**Product**
A self-driving robot that goes into a shipping container, takes out loose-stacked cartons and sends them to the dock behind it on its own conveyor.

**Who needs it**
Import and parcel warehouses still empty containers by hand. The work is heavy, hot and hard to staff.

**The job**
- Container: 2,330 mm wide and 2,350 mm high inside; door opening 2,286 x 2,261 mm.
- Take cartons from floor to ceiling and from wall to wall.
- Cartons: 300 to 600 mm long, 200 to 400 mm wide and high.
- Up to 20 kg where the top is free; up to 10 kg where only the front face can be reached, with 400 mm of depth behind it.
- 900 cartons an hour.
- The machine can advance 0.8 m before the far end of the conveyor has to move.

**Getting there**
- Body no wider than 1,850 mm, so that a person can pass on one side.
- Drives at 0.35 m/s or more and climbs a 10 % dock plate.
- No more than 2,400 kg with its conveyor.

**Power and surroundings**
- 48 V, with no trailing cable. Two hours at full work; recharged within ten hours on the site's 50 A chargers.
- 0 to 40 °C, cardboard dust.

**Safety and standards**
- Emergency stop to ISO 13850. A stop must not drop a carton.
- People near the base must be detected.
- Tool flange to ISO 9409-1-50-4-M6, so that customers can change tools.

**Business**
- 40 machines a year.
- Build cost aim: 160,000 dollars.
- Special tooling: no more than 40,000 dollars in all.

# The design

**What the carton wall asks for**

Nine hundred cartons an hour is one every 4 s. The hardest place to reach is the top row at the middle of the container. The heaviest load is a 20 kg carton at full stretch. The hardest hold is a carton gripped only by its face, because its weight then hangs well ahead of the wrist.

**Two arms beside a belt**

One arm on the centre line would have to pick, turn, place and return in 4 s, and it would stand where the cartons must leave. Two arms get 8 s each. I put them at 600 mm either side of the centre, with a 540 mm belt between them. The body is 1,650 mm wide, or 1,662 over the floor plate.

The shoulder axis is 1,090 mm above the floor. The lower arm is 760 mm long. The forearm is 800 long and set 195 off the elbow axis, so the wrist reaches 1,583 from the shoulder. For the top row the wrist rises 1,160, which leaves √(1,583² − 1,160²) = 1,077 mm level reach. An arm that leans across to the centre line still puts its cups about 0.79 m ahead of the machine's nose. The floor row lies only 980 mm below the shoulder, so it is easier.

**Holding by suction**

A clamp needs gaps between cartons, and a packed wall has none, so the gripper uses suction. It has 38 cups of 35 mm. At 0.4 bar below atmosphere each cup pulls 962 mm² × 0.04 N/mm² = 38 N. A 200 x 200 mm face takes 18 whole cups, or about 690 N, against 196 N for 20 kg. Held by its face, a 10 kg carton 400 deep also tilts with 98 N × 0.2 m = 20 N·m; the pull on the top cups has to be worked out. Flow limiters in the cups keep those that miss from spoiling the vacuum.

**What each joint must hold**

Link masses are estimates.

- **Shoulder (J2), level and straight, with 20 kg:** carton, gripper and wrist 505 N·m, forearm 177, elbow 298, lower arm 168; about 1,150 in all. The 3 kW motor and 141:1 cycloidal reducer give 1,140 rated and 2,800 peak. The arm may pass through this position but not rest there.
- **Elbow (J3):** about 365 N·m against 412 rated.
- **Wrist pitch (J5):** a 10 kg carton 400 deep has its centre 407 mm from the axis. That is 40 N·m, and close to 50 with the gripper, against 75 rated. A 20 kg carton held this way would need 80 for itself alone, so heavy cartons are taken by the top, where the weight hangs under the wrist.
- **Forearm roll (J4):** the same 50 N·m with the wrist bent sideways, against 80.
- **Waist (J1):** carries inertia and the ramp's tilt, with 900 rated and 2,000 peak.
- **Tool roll (J6):** turns the carton about its own middle, with 33 rated.

Motors, reducers and controllers are bought. We make the links between them.

**Iron low down, aluminium further out**

The turret sits almost on the waist axis, where mass costs J2 nothing, so it is ductile iron and takes the reducer's M10 threads directly. Lower arm, elbow and forearm load J2, so they are hollow A356 castings. At 80 arms a year sand patterns suit the tooling limit best, though they have yet to be priced; die-casting tools would break it. For the same reason two motor covers on each arm are printed in PA12 and need no mould.

**A base against sway**

Each arm stands on four 80 x 80 x 8 mm tubes. At 2,000 N·m of waist torque their bending moves the gripper about 0.3 mm at 1.86 m. The 40 x 4 tube of the body frame would give about 4 mm. The chassis is a 20 mm floor plate and a 10 mm deck, joined by ribs. The heavy battery lies between them.

With both arms stretched ahead and loaded, they tip with about 200 kg·m about the front axle. Chassis and battery, 970 kg at 0.4 m or more behind it, hold about 390. Braking both arms at J2's peak would load the shoulders with about 570, so the downward speed and braking that keep the rear wheels down must be worked out.

Body panels are 2 mm sheet, cut and folded, which needs no special tools at 40 a year.

**Wheels for the dock plate**

Driving and steering all four corners would double the drives. Two driven twin wheels in front steer by their difference in speed, and twin castors follow. At 2,400 kg on a 10 % slope, with 2 % rolling drag, the pair needs 2.8 kN. That is 113 N·m a wheel, against 240 rated. If three quarters of that mass rested on the front, each corner would carry 900 kg; the drive unit takes 1,000. Speed is 300°/s on an 80 mm radius, or 0.42 m/s.

The wheelbase is about 1,070 mm. On the plate's crest the belly loses about 27 mm of its 72 mm clearance.

**From the belt to the dock**

A powered telescopic conveyor would need its own drives and supply. The belt's top is at 985 mm, so gravity can do the work. Cartons leave the belt by a stainless chute at 26°, ease out over close rollers, and run on along a folding lattice that falls 9 in 100 at full stretch. Its 21 steps close from 100 to 53 mm, which gives 985 mm of advance. A 300 mm carton laid lengthwise bears on three rollers almost everywhere, and never on fewer than two. The chute swings 10° at each end, so machine and line can stand on different slopes.

The drum motor's 15 N·m gives 375 N at the belt. Three heavy cartons, 600 N at a friction of 0.3, need 180.

**Power, cables and vacuum**

At full work the machine draws 167 A. The 400 Ah battery, used to 90 %, lasts 2.2 h when new and warm, and recharges in 8 h at 50 A.

One loom per arm rises through the hollow waist, loops round shoulder and elbow, and enters the forearm through the hollow J4. The vacuum takes the same way to a valve behind the elbow, and a second hose leads on through J4 and the forearm. Two short pipes then carry it through the wrist, where a loose hose would catch on cartons.

A stop removes torque from all fourteen servo axes and closes their brakes. The pumps have a separate contactor and keep running.

**Building and servicing it**

The welded chassis is coated and given its thread inserts. Then come wheels, electrics and camera portal. Each arm is built and tested on a bench, then set on two pins with four M16 screws. Belt, skirts, side walls and conveyor follow. The battery slides out behind the rear skirt. With the side walls off, and once unhitched and unplugged, belt and plinth top lift off together after six screws, and the power electronics lie open.

**Check against the brief**

- **Door and container:** met. The camera is the highest fixed point at 2,013 mm; with the lower arm upright and forearm level the elbow reaches 2,135. Width over forward-facing arms is about 1,725.
- **Body width:** met, 1,666 mm over the sockets on the left side. That leaves 184 mm for the lowered scanners.
- **Floor to ceiling, wall to wall:** met on reach; the arms' shared zones are to be tested.
- **Carton sizes:** met on belt and rollers, which are 540 and 548 mm wide for cartons of up to 400 laid lengthwise; running down the chute is to be tested.
- **20 kg and 10 kg:** 10 kg is met on torque at elbow and wrist, with 50 of 75 N·m at J5; held by its face at full stretch, it takes about 1,040 of J2's 1,140. 20 kg is narrowly missed for standing still at full stretch, where J2 needs about 1,150 N·m and is rated 1,140; it can pass through there. The control draws such a carton in by 100 mm before it waits. With some 32 kg at the wrist that takes 32 N·m off and leaves about 1,120. Both loads on J2 are too near its rating for estimated masses, so the arm's parts must be weighed and the 100 mm set anew. The vacuum left at the cups and their grip in fast moves are to be tested.
- **900 an hour:** to be tested.
- **Advance:** met, 985 mm.
- **Speed and slope:** met, 0.42 m/s and 113 of 240 N·m; grip on a wet plate is to be tested.
- **Mass:** met by estimate, 2,080 kg as drawn. Standby battery, powered incline and any growth of the main battery must stay within the other 320 kg.
- **48 V, run time and charging:** met for 48 V and charging, 8 h of 10. Run time isn't shown: 360 Ah / 167 A gives 2.16 h against 2, before cold, ageing and the incline take their share. The battery must be sized with them.
- **Heat and dust:** to be tested. Six fans move air across the bays.
- **Stop and detection of people:** missed for someone lying down and for a battery that fails suddenly, otherwise to be tested. Two scanners at diagonal corners watch at 350 mm height. Someone lying down is only about 200 mm high, so both must move down to 150 mm, outside the skirts. Their brackets, a guard against knocks and the leads' way past the removable skirts have to be worked out. Their sight on the 10 % dock plate, which meets that height 1.5 m ahead, is to be tested. A dead battery would release a carton, so the control reads the supply's voltage through the wheel drives. At the value for 10 % charge, which has to be measured, it has the arms set their cartons down and take no more. A stop cuts off both that reading and the arms. The last 10 %, 40 Ah, then feeds the pumps and the 24 V converter, 29 A together, for about 1.4 h; by then the cartons must be set down or propped, or they fall. After a sudden failure a standby battery must keep the pumps running until people are clear; its size has to be worked out.
- **Tool flange:** met for screws, centring bore, pin and outside diameter, 63 mm. The J6 output behind it is 66 across; a flange turned flush with that would be 3 mm over the standard.
- **Cost and tooling:** not costed; both sums need suppliers' prices. Sheet, sawn tube, sand castings, printed covers and the gravity line serve them. Whether our own arms beat bought ones is open.

**Weak spots, still open**

- The vacuum hose narrows to a 7 mm bore. The pump's full 250 l/min would run through it at about 108 m/s, so many open cups may cost grip. The valve's vacuum switch is set so that no lift starts on less than 0.4 bar at the cups; for that, the vacuum left there with 20 open must be measured. If the small cartons don't reach that, the cups need tighter flow limiters.
- The pedestal posts stand partly on unsupported deck, whose bending adds to the sway. How much has to be calculated, and ribs put under the posts if it spoils the grip.
- The arm looms' life in bending is untested; one must first be cycled through the arm's moves.
- Cartons end about 325 mm above the floor, which is low for lifting by hand. A short powered incline must raise them to hip height; its supply, mass and cost have to be worked out.

**Changes still to make**

The lowered scanners, the standby battery and the powered incline aren't in the model that follows yet. They hold up its release, and so do the measurements of the vacuum at the cups and of the voltage at 10 % charge, and the sums, weighing and loom test left open above.

design.py (build123d, millimetres) builds the pieces and their assembly, and ends with product, the parts list, where each made piece names the folder of its shop programs. Its other words: bodies: what moves as one, the first standing still; joins: how the copies of a body hold; joints: a tree, each at 0 in the pose drawn; stops: copies that meet at the end of a range; loops: pins that close a linkage; couples: gears, screws, belts and cables; rolls: how it runs on the floor; order: each copy with the way it comes from, and how far; show: about six seconds of the product at work; along: threaded on before the wire is fixed; carries: the load of its use; yearly: how many are made in a year; spec: the ratings, loads, sizes and flows of such a product; drives: what moves each axis; tools: tool points with their payload; harnesses: wires and cables with their ends, holds and runs, cut to length. Part 1 of 6:

FILE: design.py
"""Two-arm mobile carton unloader with its belt and its extending roller conveyor. +y points at the cartons."""
import functools
import math
from bisect import bisect
from collections import defaultdict, namedtuple
from contextlib import contextmanager
from itertools import accumulate

from build123d import *


def ring(circle, count, first=0, about=(0, 0)):
    """Places on a bolt circle."""
    turns = [math.radians(first + 360 * k / count) for k in range(count)]
    return [(about[0] + circle / 2 * math.cos(t), about[1] + circle / 2 * math.sin(t)) for t in turns]


def grid(us, vs):
    return [(u, v) for u in us for v in vs]


def corners(u, v, about=(0, 0)):
    return grid((about[0] - u, about[0] + u), (about[1] - v, about[1] + v))


# ---- Standard sizes
PITCH = {3: 0.5, 4: 0.7, 5: 0.8, 6: 1, 8: 1.25, 10: 1.5, 12: 1.75, 16: 2}
CLEAR = {3: 3.4, 4: 4.5, 5: 5.5, 6: 6.6, 8: 9, 10: 11, 12: 13.5, 16: 17.5}
CAP_HEAD = {3: 5.5, 4: 7, 5: 8.5, 6: 10, 8: 13, 10: 16, 12: 18, 16: 24}
BUTTON_HEAD = {4: 7.6, 5: 9.5, 6: 10.5, 8: 14}
RIVET_HOLE, RIVET_THREAD = {4: 6, 6: 9, 8: 11}, {4: (5, 10), 6: (6, 13), 8: (6, 15)}  # flush rivet nuts: the hole, and where the thread starts and ends
PANEL_HOLE = 7  # ISO 273 coarse, for M6 screws into the weldment
G14, G14_PITCH = 13.16, 1.337  # pipe thread G1/4
PLAY, WIDE_PLAY, LIGHT_PRESS = 0.04, 0.12, 0.012  # on the diameter; WIDE_PLAY for pilots over 120
LEAD_IN, STOCK, DRAFT = 0.4, 3, 1.5
COVER, CAST_COVER, COVER_FOOT, FLUTE_DRAFT, KEYWAY = 3, 4, 4, 1.1, 2.6
PIN, PIN_OUT, PIN_HOLE, PIN_PRESS, PIN_DEPTH = 6, 8, 6.1, 5.98, 9  # a dowel stands in each face of a reducer and clocks its link
ZERO_MARK, MARK_DEPTH = 3, 1.5  # at each axis two marks meet at zero, where the encoder is set
GREASE_PLUG, GREASE_THREAD, GREASE_WAY = 8, 11, 6.8  # each gear room has an inlet and an outlet

# ---- The arm's axes. In a link's frame x points forward, y to the left and z up
J1_X, J1_Y, J1_Z = 600, 340, 705
SHOULDER = (70, 385)
LOWER_ARM, ELBOW_RISE, FOREARM, FLANGE = 760, 195, 800, 105
POSE = {"left": (-93, 3, 54, 87, 92, 33), "right": (0, -17, 8, 0, 9, 0)}
# The bare arm's ranges, ended by the controller. Its zones also keep arm and gripper off body, portal, forearm and the other arm
RANGES = [(-170, 170), (-100, 145), (-160, 85), (-190, 190), (-135, 135), (-360, 360)]
RATINGS = [(900, 2000, 190), (1140, 2800, 190), (412, 1030, 200), (80, 200, 400), (75, 150, 380), (33, 70, 600)]  # N m rated, peak, deg/s

# ---- Motors and reducers
Motor = namedtuple("Motor", "side length pilot circle screw shaft shaft_length flange key")
LARGE = Motor(130, 215, 110, 145, 8, 22, 55, 12, 6)
MEDIUM = Motor(110, 165, 95, 130, 8, 19, 45, 12, 6)
SMALL = Motor(80, 140, 70, 90, 5, 16, 35, 8, 5)
TRACTION = Motor(110, 170, 95, 130, 8, 19, 45, 12, 6)
TINY = Motor(60, 112, 50, 70, 5, 14, 30, 7, 5)
INPUT_SCREW_Z = -16
Cycloid = namedtuple("Cycloid", "flange thick body sunk output height circle screw count out_circle out_screw out_count wall motor")
J2_UNIT = Cycloid(221, 20, 182, 30, 150, 40, 202, 10, 12, 110, 12, 12, 55, LARGE)
J3_UNIT = Cycloid(159, 16, 124, 28, 104, 47, 142, 8, 8, 70, 10, 10, 51, MEDIUM)
J1_RATIO, J2_RATIO, J3_RATIO, J4_RATIO, J5_RATIO, J6_RATIO, WHEEL_RATIO = 36.75, 141, 121, 60, 80, 50, 60

# ---- Foot and turret
FOOT, FOOT_FLANGE, FOOT_TOP, FOOT_CEILING, FOOT_ROOM = 310, 22, 135, 108, (236, 214, 84)
FOOT_BOLTS, FOOT_DOWELS = corners(132, 132), [(-100, -140), (-100, 140)]
J1_CASE, J1_BODY, J1_CARRIER, J1_BORE = 244, 200, 176, 66
J1_SEAT, J1_CASE_Z, J1_TOP = 131, 140, 196
J1_CASE_BOLTS, J1_CARRIER_BOLTS, J1_GEAR_BOLTS = ring(222, 14), ring(136, 9), ring(92, 4, 45)
J1_CASE_PIN, J1_CARRIER_PIN, J1_MARK = ring(222, 1, 90), ring(136, 1, 180), (J1_CASE / 2 + 3, 0)
J1_INLET, J1_OUTLET, J2_PORTS = (-80, 0), (22, 206), ring(166, 2, 62, SHOULDER)
MODULE, GEAR_TEETH, PINION_TEETH, BACKLASH = 2, 96, 30, 0.12
GEAR_Z, GEAR_WIDTH, GEAR_BORE, PINION_Z, PINION_WIDTH, PINION_HUB, PINION_LENGTH, PINION_SCREW_Z = 202, 14, 78, 200, 22, 38, 34, 28
J1_MOTOR_ANGLE = 120
J1_MOTOR = ring(MODULE * (GEAR_TEETH + PINION_TEETH), 1, J1_MOTOR_ANGLE)[0]
TURRET_R, TURRET_Z, GEAR_ROOF, TURRET_PARTING, TURRET_DECK = 126, 172, 225, 245, 255
CHEEK_R, CHEEK_OUT, CHEEK_IN = 135, -95, -40
PINION_ROOM, TUBE_SEAL = 72, (80, 8)
TURRET_CLAMP, CLAMP_TURN, TURRET_CLIP, DECK_CLIP = (-16, 200), -35, (-8, 290), -170
DOME_BOLTS = ring(240, 1, 50, SHOULDER) + ring(240, 1, 115, SHOULDER) + ring(240, 1, -35, SHOULDER)
# rows along y: from and to in z, from and to in x, fullness
DOME = [(CHEEK_IN - STOCK, 259, 529, -127, 206, 3), (50, 261, 527, -124, 201, 3), (228, 265, 523, -120, 192, 3)]

# ---- Lower arm. Rows along it: from and to in x, from and to in y, fullness inside and outside, parting
ARM_PARTING, ARM_WALL, HUB_FACE, TOP_FACE, ARM_PAD, RIM_STOCK = -148, 10, -130, -106, -236, 12
ARM_ROWS = [(z, x0, x1, y0, y1, (5, 2.8), ARM_PARTING) for z, x0, x1, y0, y1 in (
    (-118, -118, 118, -208, -131), (20, -119, 116, -216, -131), (130, -130, 78, -226, -131), (250, -150, 30, -231, -131), (380, -156, 6, -232, -131),
    (520, -143, 12, -222, -128), (640, -112, 48, -202, -118), (745, -90, 86, -180, -108), (848, -88, 88, -172, -108))]
ARM_HOLES, ARM_HOLE = [(-52, 215), (-75, 370), (-66, 520)], 50
ARM_SLOT, ARM_SLOT_SIZE = (-36, 618), (92, 44)
ARM_CLIPS, LOOP_CLIP, LOOP_TURN, LOOP_PAD = [(-30, 130), (-72, 500)], (-84, 664), 45, -110
LOOP_SEAT, LOOP_SCREW = (ring(2 * reach, 1, LOOP_TURN, LOOP_CLIP) for reach in (8, 24))
ARM_PADS, ARM_BOSS = [(-108, 265, -14), (-118, 440, 4)], (0, 174)  # raised on the inner face: place and lean
WASHER_T = 3
HUB_OPENINGS = [(0, 136, -157, -218), (LOWER_ARM, 92, -130, -182)]  # place, diameter, screw seat, rim

# ---- Elbow
ELBOW_HALF, ELBOW_R, ELBOW_POCKET = 63, 100, 168
# The C-shaped neck. Its belly is an arc (x, z, radius); rows: the angle on that arc, the throat's x and z, width toward the lower arm and toward the motors, fullness
BELLY = (30, 106, 194)
NECK_ROWS = [(-90, 18, 84, 57, 57, 4), (-71, 50, 80, 57, 57, 3.6), (-52, 76, 78, 56, 56, 3.2), (-34, 95, 86, 56, 55, 3), (-17, 106, 104, 61, 53, 3),
             (-2, 111, 128, 70, 50, 3.2), (12, 113, 156, 80, 48, 3.4), (24, 114, 186, 82, 46, 3.6)]
NECK_WALL, NECK_ROOM = 11, (ELBOW_R - 2, 122)  # the hollow ends at this radius from J3 and this height
BELLY_WINDOW, THROAT_WINDOW = ((196, 24), -26, 70, 104, 29), ((108, 84), -42, 70, 40, 20)  # place, lean, depth, length, half width
J4_REAR, J4_FRONT, J4_R, J4_SWELL, J4_BODY, J4_SEAT, J4_OPENING = 110, 228, 76, 90, 120, 138, 80
J4_SLOPE, J4_MOTOR, J4_PAD, J4_PAD_D = 30, (168, 37), 80, 168
ON_J4_PAD = Pos(0, 0, ELBOW_RISE) * Rot(-J4_SLOPE, 0, 0)  # the frame of the J4 motor and its cover, which slope down along its y
# The J4 pinion runs in a cartridge with its own taper roller bearings, 37 over the axis, on a face gear of 88 to 112 across
J4_CARTRIDGE, J4_SPACER, J4_PINION, J4_TEETH, J4_GEAR, J4_SCREW_SEAT = 56, 9, 20, (26, 44), (88, 112), 192
J4_CASE_PIN, J4_OUT_PIN, J4_SEAL, J3_PORT_Y, J4_PORT_X = ring(135, 1), ring(80, 1, 30), (50, 8), -23, 150
J4_COVER = [(J4_PAD, -38, 95, 113, 223, 3.6), (140, -38, 92, 115, 221, 3.2), (238, -36, 84, 121, 215, 2.6)]  # rows as for DOME
J4_CASE_BOLTS, J4_OUT_BOLTS = ring(135, 6, 30), ring(64, 6)
J3_COVER_BOLTS, J4_COVER_BOLTS = ring(182, 3, 85), [(168, 88), (202, -20)]
J3_SOCKET_ANGLE = 145
GUIDE_RING, GUIDE_AT, GUIDE_WAY = (50, 24, 14), (248, -58, 46), (3, 4, -3)  # outside, bore and width; its middle; the loom's way through it
GUIDE_PAD, GUIDE_FOOT, GUIDE_BOLTS = -54, 6, [(188, 22), (197, 42)]
VALVE_BOLTS, VALVE_X, VALVE_Y, VALVE_T, VALVE_INLET = grid([54], (ELBOW_RISE - 16, ELBOW_RISE + 16)), -82, 76, 6, (-20, -66)
THROAT_CLIP, THROAT_PAD, THROAT_SEAT = (36, 0), ELBOW_R + 2, (68, (36, 8))

# ---- Forearm and wrist
ROOT, MOUTH, TUBE_R, MOUTH_D, MOUTH_AT = 240, 532, 56, 66, (10, 0)
BLADE_START, BLADE_R, BLADE_WALL = 347, 62, 9
BLADE_IN, WINDOW_FLOOR, BLADE_FLOOR, MOTOR_PAD, BLADE_RIM, BLADE_OUT = -54, -56, -66, -76, -100, -131
J6_MOTOR_X, J5_MOTOR_X, FLOOR_STEP, HOSE_WINDOW, HOSE_CLIP = 380, 482, 545, (318, 22), (640, 38)
MOTOR_PLATE, MOTOR_PLATE_BOLTS, HOSE_SNOUT = (98, 64, 5), corners(41, 14), 52
BLADE_BOLTS = grid((370, 580, 780), (-57.5, 57.5))
PULLEY_D, PULLEY_WIDTH, BELT_WIDTH, J5_PULLEY_Y, J6_PULLEY_Y = 46.6, 13, 9, -82, -96  # HTD 5M, 30 teeth
J5_BODY, J5_OUTPUT, J5_FACE, HUB_FLAT = 86, 78, -50, 15.5
J5_CASE_BOLTS, J5_OUT_BOLTS, J5_OUT_PIN, J6_CASE_PIN = ring(95, 6, 30), ring(60, 6), ring(60, 1, -90), ring(82, 1, 90)
HATCH_AT, HATCH_Z, HATCH, HATCH_WINDOW = (342, 2), 57, (100, 54), (72, 40)
HATCH_BOLTS, PULLEY_PORT = ring(86, 2, 0, HATCH_AT), (J5_PULLEY_Y - PULLEY_WIDTH / 2, 0)
WRIST_R, WRIST_IN, WRIST_OUT, WRIST_FRONT, WRIST_ROOM, WRIST_FLOOR = 48, -52, 46, 52, 74, -38
WRIST_CAP_BOLTS, J6_CASE_BOLTS = ring(85, 3, 60), ring(82, 4, 45)
MITRE_MODULE, MITRE_TEETH, MITRE_SCREW_Z, CROSS_SHAFT, GEAR_SPACER, PIPE, PIPE_GLAND = 1.5, 30, 32, 15, (17.2, 15.2, 8), 10, (13.4, 2.6)
J5_PIPE, J6_PIPE, PIPE_START, PIPE_TAPER, CAP_POST, J6_FACE = 114, 108, 5, 2, 15, 91
TOOL_BOLTS, TOOL_PILOT, TOOL_DOWEL, FLANGE_BOLTS = ring(50, 4, 45), 31.5, (0, 25), ring(50, 8, 22.5)  # ISO 9409-1-50-4-M6

# ---- Gripper
GRIPPER, GRIPPER_BACK, GRIPPER_BOX, GRIPPER_WALL, GRIPPER_FLOOR = (364, 196), 10, 30, 11, 10
GASKET, REBATE_DEPTH, REBATE_INSET = 1.5, 1.2, 7.5  # squeezed by a fifth when the box is down on metal
GRIPPER_BOLTS = grid((-165, -55, 55, 165), (-93.5, 93.5)) + grid((-177.5, 177.5), [0])
GRIPPER_SIDE_HOLES = grid((-75, -25, 25, 75), [GRIPPER_BOX / 2])
CUP_D, CUP_PITCH, CUP_ROW, CUP_LENGTH = 35, 64, 26, 62
CUPS = [((k - (4 + row % 2) / 2) * CUP_PITCH, (row - 3) * CUP_ROW) for row in range(7) for k in range(5 + row % 2)]
CUP_FACE = GRIPPER_BACK + GRIPPER_BOX

# ---- Chassis and body
HALF_W, HALF_L, SKIN, CORNER_R = 825, 660, 2, 28
FLOOR_Z, FLOOR_TOP, DECK_Z, DECK_TOP, SLOT_TOP, SLOT_Y = 72, 92, 330, 340, 395, 597
HOOD_Z, HOOD_Y, BROW_Z, CHIN_Z, RECESS_X = 700, 560, 557, 505, 335
PLINTH_X, PLINTH_Z, BULKHEAD, TRAY = 365, 875, 4, 3
ROOF_Z, ROOF_Y, CABINET_Y = 1000, 60, 145
INNER_X, BAY_X = HALF_W - SKIN, PLINTH_X - BULKHEAD
POD_X, POD_HALF = (PLINTH_X + INNER_X) / 2, (INNER_X - PLINTH_X) / 2
HOOD_TILT = math.degrees(math.atan2(HALF_L - HOOD_Y, HOOD_Z - BROW_Z))
WINDOW, PANE = (412, 128), (432, 144, 3)
TAPE_WIDTH, TAPE_T = 6, 1
TUBE, TUBE_WALL, VENT, RIB_T, CASTOR_PAD = 40, 4, 8, 10, 15
POST_X, POST_YS, FRONT_POST_Y = INNER_X - TUBE / 2, (-575, 36), 500
POST_BOLTS, FRONT_POST_BOLTS, SKIRT_BOLTS = (385, 660, 940), (385, 660), (136, 296)
SIDE_POST_YS, FRONT_SKIRT_X, REAR_SKIRT_X, RIB_X, WEB_Y = (-320, 320), 470, 470, 535, 495
PEDESTAL, PEDESTAL_T, PEDESTAL_BORE, PEDESTAL_POST, PEDESTAL_WALL, PEDESTAL_POSTS = 340, 23, 170, 80, 8, corners(120, 120)  # the plate is faced from 25 after welding
SHELF_Z, SHELF_T, SHELF_BOLTS, PLINTH_BOLTS = 480, 6, (-470, -70, 340), (-470, -70, 510)
CABLE_HOLES, CABLE_HOLE = [(-380, 690), (-500, 790), (60, 640), (545, 600), (-622, 925)], 50
AIR_HOLES, AIR_HOLE, HAND_HOLE = [(20, 770), (-290, 560), (-570, 560)], 110, (200, 100, 25, [(65, 545)])
EARTH_STUD, BULKHEAD_EARTH, PLINTH_EARTH, DECK_EARTH, WALL_EARTH = 6, (-540, 650), (-240, -420), (730, 90), (90, 420)
LACING, TIE_PITCH, BAY_BARS, SIDE_BARS = (24, 6, 20), 20, [(-535, 706), (-170, 628), (262, 634), (500, 622)], [(-30, 676), (-420, 732), (-350, 802)]
GRILLE, FAN_BOLTS = 112, corners(52.5, 52.5)  # 120 fan
REAR_FANS, SIDE_FAN = grid((-685, -549, 569, 705), [686]), (365, 578)
LEFT_RECESS, RIGHT_RECESS, RECESS_DEPTH = (-616, 798, 160, 84), (637, 818, 238, 124), 45
BUTTONS, STOP_BUTTON = grid((532, 582, 636), (907, 940)), (723, 922)
SWITCH_X, PORTS_X = 76, -50
SIDE_SOCKETS, SIDE_SOCKET_BOLTS = (-123, 440), corners(130, 45)
SCANNER, SCANNER_BOLTS, SCANNER_HOLE, HANDLE = (796, 630), grid([0], (-18, 18)), 18, grid([0], (-476, -402))
SLIT_TOP, SILL_X, SILL_T = 360, 786, 4  # the scanners sweep at z 350, and look along the sides through the slit over the skirts
BAY_SHIM, SHIM_TAB, GUSSET = 1.5, 50, CHIN_Z - SLOT_TOP
DROP_IN = BAY_X - BAY_SHIM  # half the width of what is lowered between the bulkheads

# ---- Running gear
# The front twin wheels drive, steer and brake, the rear ones swivel. The front pair carries over half of the weight, on a ramp's foot and crest too
CORNER_X, CORNER_Y, CASTOR_D, CASTOR_TRAIL, CASTOR_TOP = 675, 505, 160, 40, 205
CORNERS, CASTORS = corners(CORNER_X, CORNER_Y), grid((-CORNER_X, CORNER_X), [-CORNER_Y])
CASTOR_PLATE, CASTOR_BOLTS = (175, 140), corners(70, 52.5)  # EN 12532 top plate
WHEEL_D, WHEEL_WIDTH, WHEEL_GAP, WHEEL_LEAD, TREAD = 160, 40, 40, 20, 14
WHEEL_AXLE = (WHEEL_LEAD, WHEEL_D / 2)
WHEEL_HUB, WHEEL_WEB, WHEEL_BOLTS = 44, 8, ring(56, 6, 0, WHEEL_AXLE)
GEARBOX_PLATE, GEARBOX_BACK, GEARBOX_INPUT = 12, -160, (0, 146)
WHEEL_WELL, WHEEL_LEAD_HOLE = (196, 460, 20, 390), (70, 120, 30, 20)  # width, length, corner and y

# ---- Portal
PORTAL_X, PORTAL_Y, PORTAL_Z, PORTAL_TUBE, PORTAL_WALL, PORTAL_FOOT = 515, -535, 1915, 50, 3, 6
BRACE_Y, BRACE_ANGLE, PORTAL_BOLTS, PORTAL_HOLE = -205, 24, (-470, -410, -150), 28
CAMERA_Z, CAMERA_HALF, READER_Z, READER_HALF, READER_TILT, RADIO_X = 1975, 128, 1812, 91, 30, 386
YOKE_BOLTS, PLUG_HOLE, PLUG_Y, CAMERA_SOCKET, READER_SOCKET = grid((-60, 60), [0]), 22, 9, -32, 43
CAMERA_PLATE = (350, 5)
READER_CASE, READER_DEPTH, READER_LENS, READER_SINK, READER_LAMP = (-44, 52), 48, 40, (96, 60, 8), (22, 18, 6)

# ---- Belt and roller conveyor
RAIL_X, RAIL_Z, RAIL_Y, RAIL_WEB, RAIL_RIB = 280, (895, 980), 720, 5, 28
DRUM_D, DRUM_Y, DRUM_Z, DRUM_HALF, BELT_HALF, BELT_T, AXLE_D = 80, 650, 943, 273, 270, 2, 20
BED_BOLTS, RAIL_FEET, RAIL_END_BOLTS = grid((-480, 0, 480), [958]), (-560, 500), grid([706], (918, 958))
GUIDE_YS, EYE_Y, BRACKET_X, BRACKET_T, BRACKET_BOLTS = (40, 420), -590, 318, 4, (938, 1008)
TAKE_UP_BAR, SLIDER, JACK_SCREW, LUG_Y, LUG_BOLTS = 15, 24, 60, 605, grid([0], (-16, 16))
DRUM_BOLTS, FOOT_BOLT_Z, FOOT_BOLT_X = grid((-DRUM_Y - 19, 19 - DRUM_Y), [DRUM_Z]), 918, 332
RAIL_FOOT_BOLTS = [uv for y in RAIL_FEET for uv in corners(FOOT_BOLT_X, 20, (0, y))]
# Cartons slide down the chute onto a landing of close rollers, which eases from 17 to 5 degrees; the lattice goes on at 5, and the end section at 8
ROLLER_D, ROLLER_HALF, ROLLER_STEP, ROLLER_DROP, ROLLER_COUNT = 50, 274, 100, 9, 21  # three bays, at full stretch
END_COUNT, END_SLOPE = 11, 8
END_RAIL, END_STOP_Z, END_LEG_TOP = (20, 30), 335, 355
HITCH, HITCH_SWING, CHUTE_TOP, CHUTE, CHUTE_ANGLE, CHUTE_T, CHUTE_BOLTS = (-702, 958), 10, (-690, 968), 360, 26, 2, grid((-90, -300), [-20])
LANDING_PITCH, LANDING_SLOPES, LANDING_GAP, LANDING_STEP = 54, range(17, 4, -1), 20, 4  # the first crown lies LANDING_STEP under the chute's face
ON_CHUTE = Pos(0, *CHUTE_TOP) * Rot(CHUTE_ANGLE, 0, 0)
FIRST_ROLLER = tuple((ON_CHUTE * Pos(0, -CHUTE - LANDING_GAP, -ROLLER_D / 2 - LANDING_STEP)).position)[1:]
LANDING = list(accumulate(LANDING_SLOPES, lambda at, slope: ring(2 * LANDING_PITCH, 1, 180 + slope, at)[0], initial=FIRST_ROLLER))
LINK_WIDTH, LINK_T, LINK_PLAY, LATTICE, LEG, LEG_BRACE, LEG_WALL, LEG_Z, LEG_BRACE_Z = 25, 3, 0.2, 180, 30, 25, 2, 140, 160
LEG_NODES = range(0, ROLLER_COUNT + 1, 7)
PIVOT, PIVOT_HOLE, PIVOT_GRIP, PIVOT_FLANGE = 12, 12.3, 2 * LINK_T + 3 * LINK_PLAY, (18, 2)
AXLE_HALF, AXLE_THREAD, AXLE_FLAT, PIN_HEAD = ROLLER_HALF + PIVOT_GRIP, 17, 5, (17, 5)  # the links turn on the ends of the rollers' axles
TENON, TENON_HOLE, SHORT_LINK_X = 8, 8.2, ROLLER_HALF + LINK_PLAY + LINK_T  # the rivets' tenons are set in the short links
LEG_X, LEG_TOPS, LEG_SLEEVE, LEG_FOOT = AXLE_HALF + 2, (790, 720, 620, 485), 14, 12
LINK_LENGTHS = [math.hypot(ROLLER_STEP, LATTICE + s * ROLLER_DROP) for s in (1, -1)]
LINK_LEANS = {kind: Rot(math.degrees(math.atan2(ROLLER_DROP + s * LATTICE, ROLLER_STEP)), 0, 0) for kind, s in (("short", -1), ("long", 1))}
FOLD = 13.5  # degrees that the long links turn as the lattice closes, to a pitch of 53
CLOSED_STEP = LINK_LENGTHS[0] * math.sin(math.asin(ROLLER_STEP / LINK_LENGTHS[0]) - math.radians(FOLD))
LEG_SLOT = sum(math.sqrt(length ** 2 - CLOSED_STEP ** 2) for length in LINK_LENGTHS) / 2 - LATTICE  # travel of a lower pivot in its leg
BOARD, BOARD_BOLTS, BOARD_AT, BOARD_LIFT = (160, 100), corners(74, 44) + grid([0], (-44, 44)), (215, 160), 10

# ---- Bought electrical units: size, screw, and sockets as (plug, place of the mouth, way out)
Unit = namedtuple("Unit", "size screw ports")
X, Y, Z = Vector(1, 0, 0), Vector(0, 1, 0), Vector(0, 0, 1)
BATTERY = Unit((420, 1110, 220), 10, {"out": ("SB175", (0, -290, 190), -Y), "charge": ("SB50", (-56, -290, 190), -Y)})
DISTRIBUTOR = Unit((420, 140, 90), 6, {
    "in": ("SB175", (0, -45, 102), Z), "inverter": ("SB175", (0, 40, 102), Z), "converter": ("XT60", (-70, 40, 102), Z),
    "coil": ("M12 8", (80, 40, 102), Z), "belt": ("XT30", (110, -45, 102), Z), "left wheel": ("SB50", (-170, 40, 102), Z), "right wheel": ("SB50", (170, 40, 102), Z),
    "left pump": ("XT60", (-180, -20, 102), Z), "right pump": ("XT60", (180, -20, 102), Z)})
INVERTER = Unit((300, 320, 130), 6, {"in": ("SB175", (0, -120, 142), Z), "left": ("M23 6", (-162, -110, 90), -X), "right": ("M23 6", (162, -110, 90), X),
                                     "earth": ("screw", (120, -130, 142), Z)})
WHEEL_DRIVE = Unit((90, 170, 55), 5, {"in": ("SB50", (0, -60, 67), Z), "motor": ("M40 8", (0, 0, 67), Z), "bus": ("M12 8", (0, 60, 67), Z)})
CONVERTER = Unit((120, 150, 60), 5, {"in": ("XT60", (30, -50, 72), Z), "out": ("XT60", (30, 50, 72), Z)})
SAFETY_PLC = Unit((150, 100, 75), 5, {"io": ("D-sub 25", (0, -25, 87), Z), "net": ("RJ45", (-40, 30, 87), Z), "pendant": ("M12 12", (20, 30, 87), Z)})
COMPUTER = Unit((280, 170, 90), 5, {"power": ("M12 power", (110, -60, 102), Z), **{f"net{k}": ("RJ45", (-120 + 24 * k, 40, 102), Z) for k in range(11)}, "plc": ("RJ45", (-40, -60, 102), Z)})
CONTROLLER = Unit((340, 400, 270), 8, {"arm": ("heavy-duty 64", (0, 212, 110), Y), "mains": ("M23 6", (0, -40, 282), Z), "stop": ("M12 8", (0, -140, 282), Z), "net": ("RJ45", (0, 150, 282), Z)})
PUMP = Unit((130, 240, 140), 6, {"power": ("XT60", (0, -132, 60), -Y), "air": ("fitting", (0, 132, 100), Y)})
SHELF_UNITS = [("Distributor", DISTRIBUTOR, 0, -420), ("Inverter", INVERTER, 0, -140), ("Wheel drive", WHEEL_DRIVE, -265, -40), ("Wheel drive", WHEEL_DRIVE, 265, -40),
               ("Converter", CONVERTER, -215, 160), ("Safety controller", SAFETY_PLC, -10, 160), ("Computer", COMPUTER, 0, 390)]
FAN_NETS, STOP_NETS, BUS_NETS = "+24V_F GND " * 3, "STO1 STO2 GND +24V_S ", "STO1 STO2 GND +24V_S CAN_H CAN_L"
BOARD_SOCKETS = {  # place of pin 1, and the nets from pin 1 on
    "J1": ((-68, 8), "GND +24V"),
    "J2": ((-68, 32), "GND +24V_PC"),
    "J3": ((-62, -33), "+24V_S GND OUT1 OUT2 COIL1 COIL2 EDM1 EDM2 CAN_H CAN_L BELT PUMPS KEY1 KEY2 KEY3 KEY4 KEY5 KEY6 FRONT1 FRONT2 REAR1 REAR2 EYE PILOT"),
    "J4": ((-12, -33), "STO1 STO2 BELT PUMPS +24V_S EDM2 GND GND"),
    "J5": ((12, -33), BUS_NETS),
    "J6": ((56, -33), BUS_NETS),
    "J7": ((-30, 33), FAN_NETS + STOP_NETS + "+24V_S FRONT1 GND FRONT2 +24V_F GND +24V_S PILOT +24V_S GND EYE GND"),
    "J8": ((44, 35), FAN_NETS + STOP_NETS + "+24V_S REAR1 GND REAR2"),
    "J9": ((50, 2), "".join(f"+24V_S KEY{k} " for k in range(1, 7)) + "OUT1 COIL1 OUT2 COIL2")}
BATTERY_Y, BATTERY_LIP, BATTERY_BOLTS, CONTROLLER_AT, PUMP_AT = -35, (36, 10), grid((-150, 150), [-573]), (585, -335), (-200, 745)


def unit_bolts(unit, about=(0, 0)):
    return corners(unit.size[0] / 2 + unit.screw + 4, unit.size[1] / 2 - 20, about)


# ======== Features. A feature lies along an axis; (u, v) are the other two coordinates in their usual order
AXES = {"x": X, "y": Y, "z": Z}
CUT = Mode.SUBTRACT


def across(axis, w):
    return {"x": Plane.YZ.offset(w), "y": Plane.XZ.offset(-w), "z": Plane.XY.offset(w)}[axis]


def point(axis, uv, w):
    return across(axis, w).from_local_coords(uv)


def discs(d, at=((0, 0),)):
    with BuildSketch() as sketch:
        with Locations(*at):
            Circle(d / 2)
    return sketch.sketch


def pads(width, height, radius=0, at=((0, 0),), turn=0):
    with BuildSketch() as sketch:
        with Locations(*at):
            if 2 * radius == height:
                SlotOverall(width, height, rotation=turn)
            elif radius:
                RectangleRounded(width, height, radius, rotation=turn)
            else:
                Rectangle(width, height, rotation=turn)
    return sketch.sketch


def upward(sketch):
    face = sketch.face()
    return face if face.normal_at().Z > 0 else -face


def outline(points):
    """A polygon; a third number rounds that corner."""
    with BuildSketch() as sketch:
        with BuildLine():
            Polyline([p[:2] for p in points], close=True)
        make_face()
        for u, v, radius in (p for p in points if len(p) > 2):
            fillet(sketch.vertices().sort_by_distance((u, v, 0))[0], radius)
    return upward(sketch.sketch)


def wrapped(circles, inset=0):
    """The outline that a belt takes anticlockwise round circles (u, v, r); it leaves those with a negative r outside."""
    wheels = [(Vector(u, v), r - inset) for u, v, r in circles]
    spans = []
    for (a, ra), (b, rb) in zip(wheels, wheels[1:] + wheels[:1]):
        normal = (b - a).normalized().rotate(Axis.Z, -math.degrees(math.acos((ra - rb) / (b - a).length)))
        spans.append((a + normal * ra, b + normal * rb))
    with BuildSketch() as sketch:
        with BuildLine():
            for (start, end), (following, _) in zip(spans, spans[1:] + spans[:1]):
                Line(start, end)
                TangentArc(end, following, tangent=end - start)
        make_face()
    return upward(sketch.sketch)


def prism(axis, sketch, w0, w1, mode=Mode.ADD):
    return extrude([across(axis, w0) * face for face in sketch.faces()], abs(w1 - w0), dir=AXES[axis] * math.copysign(1, w1 - w0), mode=mode)


def drafted(axis, sketch, w0, w1, edge=0, draft=DRAFT):
    """A solid that narrows from w0 to w1, with its far edge rounded."""
    way = AXES[axis] * math.copysign(1, w1 - w0)
    face = across(axis, w0) * sketch.faces()[0]
    with BuildPart() as part:
        extrude(face if face.normal_at().dot(way) > 0 else -face, abs(w1 - w0), taper=draft)
        if edge:
            fillet(part.faces().sort_by(Axis((0, 0, 0), way))[-1].edges(), edge)
    return part.part


def rod(axis, d, w0, w1, at=((0, 0),)):
    prism(axis, discs(d, at), w0, w1)


def bore(axis, d, w0, w1, at=((0, 0),)):
    prism(axis, discs(d, at), w0, w1, CUT)


def turned(axis, profile, at=(0, 0), mode=Mode.ADD):
    """Revolves (radius, w) about the axis."""
    origin, radial = point(axis, at, 0), Y if axis == "x" else X
    revolve(Plane(origin, radial, radial.cross(AXES[axis])) * outline(profile), Axis(origin, AXES[axis]), mode=mode)


def seat(axis, d, mouth, floor, at=(0, 0)):
    """A bore with a lead-in."""
    step = math.copysign(LEAD_IN, floor - mouth)
    turned(axis, [(0, mouth), (d / 2 + LEAD_IN, mouth), (d / 2, mouth + step), (d / 2, floor), (0, floor)], at, CUT)


def sleeve(outer, inner, w0, w1, edge=LEAD_IN):
    """The profile of a ring or pin with its edges broken."""
    r, b = outer / 2, inner / 2
    hole = [(b + edge, w1), (b, w1 - edge), (b, w0 + edge), (b + edge, w0)] if inner else [(0, w1), (0, w0)]
    return [(r - edge, w0), (r, w0 + edge), (r, w1 - edge), (r - edge, w1), *hole]


def tapped(axis, m, mouth, end, at=((0, 0),), mode=CUT):
    """Blind threads, drilled three pitches deeper."""
    prism(axis, discs(m, at), mouth, end, mode)
    prism(axis, discs(round(m - PITCH[m] + 0.01, 1), at), mouth, end + math.copysign(3 * PITCH[m], end - mouth), mode)


def grease_port(axis, mouth, end, at):
    """A plug's thread, and the drilling from it to the gear room; the casting's skin may stand 1 over mouth."""
    way = math.copysign(1, end - mouth)
    tapped(axis, GREASE_PLUG, mouth - way, mouth + way * GREASE_THREAD, at)
    bore(axis, GREASE_WAY, mouth, end, at)


def case_pin(unit, about=(0, 0)):
    return ring(unit.circle, 1, 180 / unit.count, about)


def carrier_pin(unit, about=(0, 0)):
    return ring(unit.out_circle + 20, 1, 180 / unit.out_count, about)


def keyed_bore(motor, w0, w1, screw_z):
    """With a thread for a set screw opposite the key."""
    bore("z", motor.shaft, w0, w1)
    prism("z", pads(2 * KEYWAY, motor.key, at=[(motor.shaft / 2, 0)]), w0, w1, CUT)
    bore("x", motor.key - 1, 0, -motor.side / 2, [(0, screw_z)])


def folded(axis, line, t, w0, w1, radius=None):
    """Sheet that lies to the left of a line, bent at its corners; a third number is a corner's own inner radius."""
    spots = [Vector(p[:2]) for p in line]
    lefts = [Z.cross((b - a).normalized()) for a, b in zip(spots, spots[1:])]
    near, far = [], []
    for given, spot, a, b in zip(line, spots, lefts[:1] + lefts, lefts + lefts[-1:]):
        other, turn = spot + (a + b) * (t / (1 + a.dot(b))), a.cross(b).Z
        inner = given[2] if len(given) > 2 else radius or t
        near.append((spot.X, spot.Y, inner + t * (turn > 0))[:3 if turn else 2])
        far.append((other.X, other.Y, inner + t * (turn < 0))[:3 if turn else 2])
    prism(axis, outline(near + far[::-1]), w0, w1)


def grille(at):
    """Square holes in a circle, parted by a cross; no fingertip passes them."""
    steps = [s * (6 + 8.5 * k) for s in (-1, 1) for k in range(6)]
    return pads(6, 6, at=[(u + a, v + b) for u, v in at for a, b in grid(steps, steps) if math.hypot(a, b) < GRILLE / 2 - 4])


def involute_wheel(teeth):
    """A spur gear's outline, 20 degrees, with a tooth on +x."""
    pitch, angle = MODULE * teeth / 2, math.radians(20)
    base, root, tip = pitch * math.cos(angle), pitch - 1.25 * MODULE, pitch + MODULE

    def flank(r, side, k):
        pressure = math.acos(min(base / r, 1))
        half = (math.pi * MODULE / 2 - BACKLASH) / (2 * pitch) + math.tan(angle) - angle - math.tan(pressure) + pressure
        return ring(2 * r, 1, 360 * k / teeth + side * math.degrees(half))[0]

    low = max(base, root)
    edges = []
    for k in range(teeth):
        for side in (-1, 1):
            edges.append(Edge.make_three_point_arc(*(flank(r, side, k) for r in (low, (low + tip) / 2, tip))))
            if low > root:
                edges.append(Edge.make_line(flank(root, side, k), flank(low, side, k)))
        edges += [Edge.make_line(flank(tip, -1, k), flank(tip, 1, k)), Edge.make_line(flank(root, 1, k), flank(root, -1, k + 1))]
    return Face(Wire(edges))


# ======== Sculpted bodies, lofted through rows (x, y0, y1, z0, z1, fullness, widest line)
def section(x, y0, y1, z0, z1, n, mid, slope):
    y, half, edges = (y0 + y1) / 2, (y1 - y0) / 2, []
    for high, power in zip((z1 - mid, z0 - mid), n):
        lean = min(slope * abs(high), 0.6 * half)
        turns = [k * math.pi / 400 for k in range(401)]
        rise = [abs(math.sin(t)) ** (2 / power) if 0 < k < 400 else 0 for k, t in enumerate(turns)]
        fine = [Vector(x, y + (half - lean * r) * math.copysign(abs(math.cos(t)) ** (2 / power), math.cos(t)), mid + high * r) for t, r in zip(turns, rise)]
        run = [0, *accumulate((b - a).length for a, b in zip(fine, fine[1:]))]
        spots = [(bisect(run, s := run[-1] * k / 12) - 1, s) for k in range(1, 12)]
        points = [fine[0], *(fine[i] + (fine[i + 1] - fine[i]) * ((s - run[i]) / (run[i + 1] - run[i])) for i, s in spots), fine[-1]]
        ways = [Vector(0, -lean, way * high).normalized() * (run[-1] / 12) for way in (1, -1)]
        edges.append(Edge.make_spline(points, ways, parameters=list(range(13)), scale=False))
    return Wire(edges)


def rounded_end(row, depth, how):
    x, y0, y1, z0, z1, n, mid = row
    y, out = (y0 + y1) / 2, []
    for f in (0.12, 0.2, 0.3, 0.4, 0.5, 0.6, 0.7, 0.8, 0.87, 0.93, 0.97, 0.99, 1):
        fy, fz = {"barrel": (f, 1 - (1 - f) ** 4 * 1.3), "flat": (1, 1)}[how]
        edge = abs(depth) * (1 - f) * (how == "flat")
        out.append((x + depth * (1 - math.sqrt(1 - f * f)), y + (y0 - y) * fy + edge, y + (y1 - y) * fy - edge, mid + (z0 - mid) * fz + edge, mid + (z1 - mid) * fz - edge, n, mid))
    return out


def evenly(rows):
    flat = [(*r[:5], *(r[5] if isinstance(r[5], tuple) else (r[5], r[5])), r[6]) for r in rows]
    steps = [math.hypot(b[0] - a[0], max(abs(v - u) for u, v in zip(a[1:5], b[1:5]))) for a, b in zip(flat, flat[1:])]
    rates = [[(v - u) / h for u, v in zip(a, b)] for a, b, h in zip(flat, flat[1:], steps)]
    slopes = [rates[0], *([2 * p * q / (p + q) if p * q > 0 else 0 for p, q in zip(a, b)] for a, b in zip(rates, rates[1:])), rates[-1]]
    out, count = [], min(max(round(sum(steps) / 15), 20), 40)
    for i in range(count):
        s, k = i * sum(steps) / (count - 1), 0
        while k < len(steps) - 1 and s > steps[k]:
            s, k = s - steps[k], k + 1
        t, h = s / steps[k], steps[k]
        r = [(1 + 2 * t) * (1 - t) ** 2 * a + t * (1 - t) ** 2 * h * p + t * t * (3 - 2 * t) * b + t * t * (t - 1) * h * q for a, b, p, q in zip(flat[k], flat[k + 1], slopes[k], slopes[k + 1])]
        out.append((*r[:5], (r[5], r[6]), r[7]))
    return out


def sculpted(rows, plane, wall=0, start=None, end=None, draft=DRAFT):
    """The body, or with a wall the room inside it. start and end are (depth, "barrel" or "flat"); an end without one is open."""
    rows = [(*r[:6], r[6] if len(r) > 6 else (r[3] + r[4]) / 2) for r in rows]
    rows = [(r[0], r[1] + wall, r[2] - wall, r[3] + wall, r[4] - wall, *r[5:]) for r in rows]
    for way, how in ((1, start), (-1, end)):
        first, rest = (rows[0], rows[1:]) if way > 0 else (rows[-1], rows[-2::-1])
        first = (first[0] + way * (wall if how else -bool(wall)), *first[1:])
        rows = ((rounded_end(first, way * (how[0] - wall), how[1]) if how else [first]) + rest)[::way]
    rows = evenly(rows)
    near = [(rows[max(k - 1, 0)], rows[min(k + 1, len(rows) - 1)]) for k in range(len(rows))]
    steep = [min(math.hypot(1, max(abs(b[1] - a[1]), abs(b[2] - a[2])) / (b[0] - a[0])), 4) for a, b in near]
    return Solid.make_loft([plane * section(*r, math.tan(math.radians(draft)) * s) for r, s in zip(rows, steep)])


def cover_forms(skin, room, at, foot, top, wall=COVER):
    """The outside and the hollow of a cover that goes on along y, with flutes for its M4 screws."""
    rim, growth = skin.faces().sort_by(Axis.Y)[0].outer_wire(), (top - foot) * math.tan(math.radians(FLUTE_DRAFT))
    centres = [point("y", uv, foot) for uv in at]
    mouths = [centre + (rim.closest_points(centre)[0] - centre).normalized() * 50 for centre in centres]
    flutes = [[(*uv, 4.5), (mouth.X, mouth.Z, 13)] for uv, mouth in zip(at, mouths)]
    with BuildPart() as outside:
        add(skin)
        add([drafted("y", wrapped(flute, -growth), top + 5, foot + COVER_FOOT, draft=FLUTE_DRAFT) for flute in flutes], mode=CUT)
    with BuildPart() as hollow:
        add(room)
        add([drafted("y", wrapped(flute, -growth - wall), top + 5, foot - 2 * STOCK, draft=FLUTE_DRAFT) for flute in flutes], mode=CUT)
    return outside.part, hollow.part


def hollowed(outside, *hollows):
    add(outside)
    for hollow in hollows:
        add(hollow, mode=CUT)


# ======== The arm's castings. Each *_casting() is the outside as poured, with stock on the faces that are machined
def foot_casting():
    with BuildPart() as part:
        add(drafted("z", pads(FOOT, FOOT, 22), -STOCK, FOOT_FLANGE + 2, 3))
        add(drafted("z", pads(286, 262, 100), FOOT_FLANGE, FOOT_TOP + STOCK, 6, 5))
        add(drafted("z", pads(70, 70, 14, [(118, 0)]), FOOT_FLANGE, FOOT_TOP - 4, 6))
        add(drafted("z", pads(64, 268, 6), FOOT_FLANGE, FOOT_TOP - 44, 3))
        for turn in (22, -22, 68, -68):
            add(drafted("z", pads(316, 30, 12, turn=turn), FOOT_FLANGE, FOOT_TOP - 30, 3, 5))
    return part.part


def foot_room():
    return drafted("z", pads(*FOOT_ROOM), -STOCK, FOOT_CEILING - STOCK, 12, 6)


def make_foot():
    with BuildPart() as part:
        add(foot_casting())
        add(foot_room(), mode=CUT)
        bore("z", 2 * FOOT, 0, -STOCK)
        bore("z", 2 * FOOT, FOOT_TOP, FOOT_TOP + STOCK)
        seat("z", J1_CARRIER, FOOT_TOP, J1_SEAT)
        bore("z", J1_BORE - 6, 0, FOOT_TOP)
        bore("z", CLEAR[12], 0, FOOT_TOP, J1_CARRIER_BOLTS)
        bore("z", 22, 0, FOOT_CEILING, J1_CARRIER_BOLTS)
        bore("z", PIN_HOLE, J1_SEAT, J1_SEAT - PIN_DEPTH, J1_CARRIER_PIN)
        bore("z", ZERO_MARK, FOOT_TOP, FOOT_TOP - MARK_DEPTH, [J1_MARK])
        bore("z", CLEAR[16], 0, FOOT_FLANGE, FOOT_BOLTS)
        bore("z", 30, FOOT_FLANGE, FOOT_FLANGE + STOCK, FOOT_BOLTS)
        bore("z", 12.02, 0, FOOT_FLANGE + STOCK, FOOT_DOWELS)
    return part.part


def turret_casting():
    x, z = SHOULDER
    deck = [(0, 0, TURRET_R), (x + CHEEK_R - 26, -68, 30), (*J1_MOTOR, 92)]
    top = z + CHEEK_R
    lean = (top - TURRET_PARTING) * math.tan(math.radians(1.1))
    with BuildPart() as cheek:
        prism("y", outline([(x - CHEEK_R - 4, TURRET_PARTING), (x + CHEEK_R + 3, TURRET_PARTING), (x + CHEEK_R - 3, top, CHEEK_R - 2), (x - CHEEK_R + 3, top, CHEEK_R - 2)]), CHEEK_OUT - 10, CHEEK_IN + 10)
        prism("x", outline([(CHEEK_OUT - 2 - lean, TURRET_PARTING), (CHEEK_IN + 2 + lean, TURRET_PARTING), (CHEEK_IN + 2, top + 1), (CHEEK_OUT - 2, top + 1)]), -FOOT, FOOT, Mode.INTERSECT)
    with BuildPart() as part:
        add(drafted("z", wrapped([deck[0], deck[1], (20, 10, 116), deck[2]]), TURRET_PARTING, TURRET_DECK + STOCK, 2))
        add(drafted("z", wrapped([deck[0], deck[1], (20, 10, 116), deck[2]]), TURRET_PARTING, GEAR_ROOF + 3, 6))
        add(drafted("z", discs(2 * TURRET_R - 1), TURRET_PARTING, TURRET_Z - STOCK))
        add(drafted("z", discs(PINION_ROOM + 28, [J1_MOTOR]), TURRET_PARTING, PINION_Z - 16, 12))
        with BuildSketch(Plane.XY.offset(GEAR_ROOF + 6)):  # chin under the shoulder
            with Locations((130, -62)):
                RectangleRounded(140, 62, 24)
        with BuildSketch(Plane.XY.offset(TURRET_Z + 4)):
            with Locations((95, -52)):
                RectangleRounded(60, 40, 16)
        loft()
        add(drafted("z", pads(70, 30, 6, [(0, 11 - TURRET_R)]), TURRET_PARTING, TURRET_Z + 2))
        add(cheek.part)
    return part.part


def make_turret():
    with BuildPart() as part:
        add(turret_casting())
        bore("z", 2 * FOOT, TURRET_Z, TURRET_Z - STOCK)
        prism("z", pads(2 * FOOT, FOOT, at=[(0, CHEEK_IN + FOOT / 2), (0, CHEEK_OUT - FOOT / 2)]), TURRET_DECK + STOCK, 2 * FOOT, CUT)
        prism("z", pads(2 * FOOT, 20, at=[(0, -TURRET_R - 10)]), 0, FOOT, CUT)
        bore("z", 176, TURRET_DECK, TURRET_DECK + STOCK, [J1_MOTOR])
        seat("z", J1_BODY, TURRET_Z, GEAR_ROOF)
        tapped("z", 10, TURRET_Z, TURRET_Z + 16, J1_CASE_BOLTS)
        bore("z", PIN_HOLE, TURRET_Z, TURRET_Z + PIN_DEPTH, J1_CASE_PIN)
        seat("z", TUBE_SEAL[0], GEAR_ROOF, GEAR_ROOF + TUBE_SEAL[1])
        bore("z", J1_BORE + 4, GEAR_ROOF, TURRET_DECK + STOCK)
        seat("z", LARGE.pilot, TURRET_DECK, TURRET_DECK - 5, J1_MOTOR)
        bore("z", PINION_ROOM, TURRET_DECK, PINION_Z - 4, [J1_MOTOR])
        tapped("z", 8, TURRET_DECK, TURRET_DECK - 15, ring(LARGE.circle, 4, 45, J1_MOTOR))
        seat("y", J2_UNIT.body, CHEEK_OUT, CHEEK_OUT + J2_UNIT.sunk + 2, SHOULDER)
        bore("y", 10, CHEEK_OUT, CHEEK_IN, ring(J2_UNIT.circle, J2_UNIT.count, 0, SHOULDER))
        seat("y", LARGE.pilot, CHEEK_IN, CHEEK_OUT, SHOULDER)
        tapped("y", 8, CHEEK_IN, CHEEK_IN - 15, ring(LARGE.circle, 4, 45, SHOULDER))
        tapped("y", 4, CHEEK_IN, CHEEK_IN - 9, DOME_BOLTS)
        tapped("y", 5, CHEEK_IN, CHEEK_IN - 10, [(TURRET_CLIP[0] - 24, TURRET_CLIP[1])])
        tapped("y", 5, -TURRET_R, 10 - TURRET_R, ring(48, 1, CLAMP_TURN, TURRET_CLAMP))
        bore("y", PIN_HOLE, CHEEK_OUT, CHEEK_OUT + PIN_DEPTH, case_pin(J2_UNIT, SHOULDER))
        grease_port("z", TURRET_DECK + STOCK, GEAR_ROOF, [J1_INLET])
        grease_port("y", -TURRET_R, -J1_CARRIER / 2, [J1_OUTLET])
        grease_port("y", CHEEK_IN, CHEEK_OUT, J2_PORTS)
    return part.part


ARM_PLANE = Plane((0, 0, 0), Z, Y)
ARM_ENDS = dict(start=(118, "barrel"), end=(88, "barrel"))


@functools.cache
def lower_arm_casting():
    with BuildPart() as part:
        add(sculpted(ARM_ROWS, ARM_PLANE, **ARM_ENDS))
        for (z, opening, _, rim), face, d in zip(HUB_OPENINGS, (HUB_FACE, TOP_FACE), (190, 140)):
            add(drafted("y", discs(d, [(0, z)]), ARM_PARTING, face + STOCK))
            add(drafted("y", discs(opening + 40, [(0, z)]), ARM_PARTING, rim - STOCK, draft=6))
        for x, z in ARM_CLIPS:
            add(drafted("y", pads(76, 40, 14, [(x - 8, z)]), -195, ARM_PAD - STOCK, draft=6))
        add(drafted("y", pads(54, 26, 10, LOOP_SEAT, LOOP_TURN), ARM_PARTING + ARM_WALL, LOOP_PAD + STOCK, draft=4))
        for x, z, lean in ARM_PADS:
            add(drafted("y", pads(24, 60, 8, [(x, z)], -lean), ARM_PARTING, HUB_FACE + STOCK, 2, 4))
        add(drafted("y", discs(38, [ARM_BOSS]), ARM_PARTING, TOP_FACE - 2, 4, 4))
    return part.part


@functools.cache
def lower_arm_room():
    with BuildPart() as part:
        add(sculpted(ARM_ROWS, ARM_PLANE, ARM_WALL, **ARM_ENDS))
        for z, opening, screw_seat, _ in HUB_OPENINGS:
            bore("y", opening + 34, screw_seat - STOCK, TOP_FACE, [(0, z)])
    return part.part


def lower_arm_openings():
    """The windows that carry the core, each as long as its print."""
    return [*(drafted("y", discs(ARM_HOLE, [spot]), ARM_PARTING, TOP_FACE + 10) for spot in ARM_HOLES),
            *(drafted("y", pads(*ARM_SLOT_SIZE, 20, [ARM_SLOT]), ARM_PARTING, end) for end in (TOP_FACE + 15, ARM_PAD)),
            *(drafted("y", discs(opening - 2 * STOCK, [(0, z)]), screw_seat - STOCK, rim - 30) for z, opening, screw_seat, rim in HUB_OPENINGS)]

def make_lower_arm():
    with BuildPart() as part:
        add(lower_arm_casting())
        add([lower_arm_room(), *lower_arm_openings()[:5]], mode=CUT)
        for (z, opening, screw_seat, rim), face, unit, base in zip(HUB_OPENINGS, (HUB_FACE, TOP_FACE), (J2_UNIT, J3_UNIT), (CHEEK_OUT, -ELBOW_HALF)):
            bore("y", unit.flange - 10, face, face + STOCK, [(0, z)])
            bore("y", opening + 40, rim, rim - RIM_STOCK, [(0, z)])
            seat("y", unit.output, face, base - unit.height, (0, z))
            seat("y", opening, rim, screw_seat, (0, z))
            bore("y", CLEAR[unit.out_screw], face, screw_seat, ring(unit.out_circle, unit.out_count, 0, (0, z)))
            tapped("y", 4, rim, rim + 7, ring(opening + 13, 3, 90, (0, z)))
            bore("y", PIN_HOLE, base - unit.height, base - unit.height - PIN_DEPTH, carrier_pin(unit, (0, z)))
            bore("y", ZERO_MARK, face, face - MARK_DEPTH, [(unit.body / 2 + 1, z)])
        for x, z in ARM_CLIPS:
            bore("y", 80, ARM_PAD, ARM_PAD - STOCK, [(x - 8, z)])
            bore("y", 5, ARM_PAD, ARM_PAD + 28, [(x - 24, z)])
        bore("y", 60, LOOP_PAD, LOOP_PAD + STOCK, LOOP_SEAT)
        tapped("y", 5, LOOP_PAD, LOOP_PAD - 10, LOOP_SCREW)
    return part.part


J4_AXIS = (0, ELBOW_RISE)
ELBOW_PORTS = [("x", -ELBOW_R, -40, (J3_PORT_Y, 0)), ("z", -ELBOW_R, -40, (0, J3_PORT_Y)),
               ("z", ELBOW_RISE + J4_SWELL, ELBOW_RISE, (J4_PORT_X, 0)), ("y", -J4_SWELL, 0, (J4_PORT_X, ELBOW_RISE))]


def elbow_neck(wall=0):
    """Lofted through sections that fan out from the throat to the belly; with a wall, the room inside."""
    wires = []
    for angle, x, z, arm_side, motor_side, fullness in NECK_ROWS:
        throat = Vector(x, 0, z)
        span = point("y", ring(2 * BELLY[2], 1, angle, BELLY)[0], 0) - throat
        rim = section(0, wall, span.length - wall, wall - arm_side, motor_side - wall, (fullness, fullness), 0, math.tan(math.radians(2 * DRAFT)))
        wires.append(Plane(throat, span.cross(Y), Y) * rim)
    return Solid.make_loft(wires)


@functools.cache
def elbow_casting():
    with BuildPart() as barrel:
        turned("x", [(0, J4_REAR - 6), (J4_R - 2, J4_REAR - 6), (J4_R - 2, J4_REAR + 1), (J4_SWELL, J4_REAR + 5, 16), (J4_SWELL, J4_REAR + 74, 200),
                     (J4_R, J4_FRONT - 1), (J4_R, J4_FRONT + 6), (0, J4_FRONT + 6)], J4_AXIS)
        ends = [(J4_REAR - 1.5, 100), (J4_REAR - 4, 0), (J4_REAR - 1.5, -100), (J4_FRONT + 1.5, -100), (J4_FRONT + 4, 0), (J4_FRONT + 1.5, 100)]
        prism("z", outline(ends), 0, 2 * ELBOW_RISE, Mode.INTERSECT)
        root = outline([(J4_REAR, -93, 40), (J4_FRONT - 2, -93, 40), (J4_FRONT - 2, J4_SWELL - 1, 60), (J4_REAR, J4_SWELL - 1, 30)])
        pad = outline([(J4_REAR + 2, -42, 36), (J4_FRONT - 4, -42, 36), (J4_FRONT - 4, 96, 36), (J4_REAR + 2, 96, 36)])
        loft([ON_J4_PAD * (across("y", y) * face) for y, face in ((0, root), (J4_PAD + STOCK, pad))])  # the motor's boss grows out of the barrel
        add(ON_J4_PAD * drafted("y", discs(2 * J4_PAD_D, [J4_MOTOR]), J4_PAD + STOCK, 2 * J4_PAD), mode=CUT)
    with BuildPart() as part:
        add(elbow_neck())
        for side in (-1, 1):
            add(drafted("y", discs(2 * ELBOW_R + 2), 0, side * (ELBOW_HALF + STOCK)))
        add(barrel.part)
        add(drafted("y", wrapped([(*uv, 13) for uv in GUIDE_BOLTS]), -30, GUIDE_PAD - STOCK, draft=8))
        for end in (-20, 36):  # pad for the loom's clamp
            add(drafted("y", pads(24, 24, 3, [(THROAT_CLIP[0], THROAT_PAD + STOCK - 12)]), 0, end))
    return part.part


@functools.cache
def elbow_rooms():
    """The hollow in the neck with the two windows that the loom passes, and the motor's pocket with its cable window."""
    window, (hub, roof) = ring(2 * ELBOW_R, 1, J3_SOCKET_ANGLE), NECK_ROOM
    with BuildPart() as neck:
        add(elbow_neck(NECK_WALL))
        bore("y", 2 * hub, -ELBOW_HALF, ELBOW_HALF)
        bore("z", 4 * J4_FRONT, roof, 2 * ELBOW_RISE)
        for at, lean, depth, length, half in (BELLY_WINDOW, THROAT_WINDOW):
            extrude(Plane(point("y", at, 0), Y, point("y", ring(2, 1, lean)[0], 0)) * pads(2 * half, length, 14), depth / 2, both=True)
    with BuildPart() as pocket:
        add(drafted("y", discs(ELBOW_POCKET - 2 * STOCK), 0, ELBOW_HALF + 35))
        add(drafted("y", discs(ELBOW_POCKET - 2 * STOCK), 0, J3_UNIT.wall - ELBOW_HALF + STOCK))
        for end in (50, -8):
            add(drafted("y", pads(70, 70, 10, window, J3_SOCKET_ANGLE), 0, end, 6))
    return [neck.part, pocket.part]


GUIDE_SEAT = 48, [tuple(sum(pair) / 2 for pair in zip(*GUIDE_BOLTS))]


def j4_motor_seat():
    """What the mill takes away for the J4 motor, in that motor's frame."""
    with BuildPart() as scrap:
        rod("y", J4_PAD_D, J4_PAD, J4_PAD + 2 * STOCK, [J4_MOTOR])
        r, floor = J4_CARTRIDGE / 2, J4_TEETH[0] - 2
        turned("y", [(0, J4_PAD), (r + LEAD_IN, J4_PAD), (r, J4_PAD - LEAD_IN), (r, floor), (0, floor)], J4_MOTOR)
        for m, depth, at in ((SMALL.screw, 10, ring(SMALL.circle, 4, 45, J4_MOTOR)), (4, 9, J4_COVER_BOLTS)):
            tapped("y", m, J4_PAD, J4_PAD - depth, at, Mode.ADD)
    return scrap.part


def make_elbow():
    motor_face = J3_UNIT.wall - ELBOW_HALF
    with BuildPart() as part:
        add(elbow_casting())
        add(elbow_rooms(), mode=CUT)
        for side in (-1, 1):
            bore("y", 2 * ELBOW_R + 6, side * ELBOW_HALF, side * (ELBOW_HALF + STOCK))
        add(ON_J4_PAD * j4_motor_seat(), mode=CUT)
        bore("x", 2 * J4_R + 2, J4_FRONT, J4_FRONT + 6, [J4_AXIS])
        bore("x", 2 * J4_R + 2, J4_REAR, J4_REAR - 6, [J4_AXIS])
        seat("y", J3_UNIT.body, -ELBOW_HALF, J3_UNIT.sunk + 1 - ELBOW_HALF)
        tapped("y", 8, -ELBOW_HALF, 17 - ELBOW_HALF, ring(J3_UNIT.circle, J3_UNIT.count))
        bore("y", GUIDE_SEAT[0], GUIDE_PAD, GUIDE_PAD - 2 * STOCK, GUIDE_SEAT[1])
        tapped("y", 5, GUIDE_PAD, GUIDE_PAD + 12, GUIDE_BOLTS)
        bore("z", THROAT_SEAT[0], THROAT_PAD, THROAT_PAD + 2 * STOCK, THROAT_SEAT[1:])
        tapped("z", 5, THROAT_PAD, THROAT_PAD - 10, [(THROAT_CLIP[0], THROAT_CLIP[1] + 24)])
        bore("y", ELBOW_POCKET, ELBOW_HALF, motor_face)
        seat("y", MEDIUM.pilot, motor_face, -ELBOW_HALF)
        tapped("y", 8, motor_face, motor_face - 15, ring(MEDIUM.circle, 4, J3_SOCKET_ANGLE + 45))
        tapped("y", 4, ELBOW_HALF, ELBOW_HALF - 9, J3_COVER_BOLTS)
        seat("x", J4_BODY, J4_FRONT, J4_SEAT, J4_AXIS)
        seat("x", J4_OPENING, J4_REAR, J4_SEAT, J4_AXIS)
        tapped("x", 5, J4_FRONT, J4_FRONT - 14, [(y, z + ELBOW_RISE) for y, z in J4_CASE_BOLTS])
        tapped("x", 6, J4_REAR, J4_REAR + 14, VALVE_BOLTS)
        bore("y", PIN_HOLE, -ELBOW_HALF, PIN_DEPTH - ELBOW_HALF, case_pin(J3_UNIT))
        bore("x", PIN_HOLE, J4_FRONT, J4_FRONT - PIN_DEPTH, [(y, z + ELBOW_RISE) for y, z in J4_CASE_PIN])
        for axis, mouth, end, at in ELBOW_PORTS:
            grease_port(axis, mouth, end, [at])
    return part.part


IN_GUIDE = Plane(GUIDE_AT, z_dir=GUIDE_WAY).location
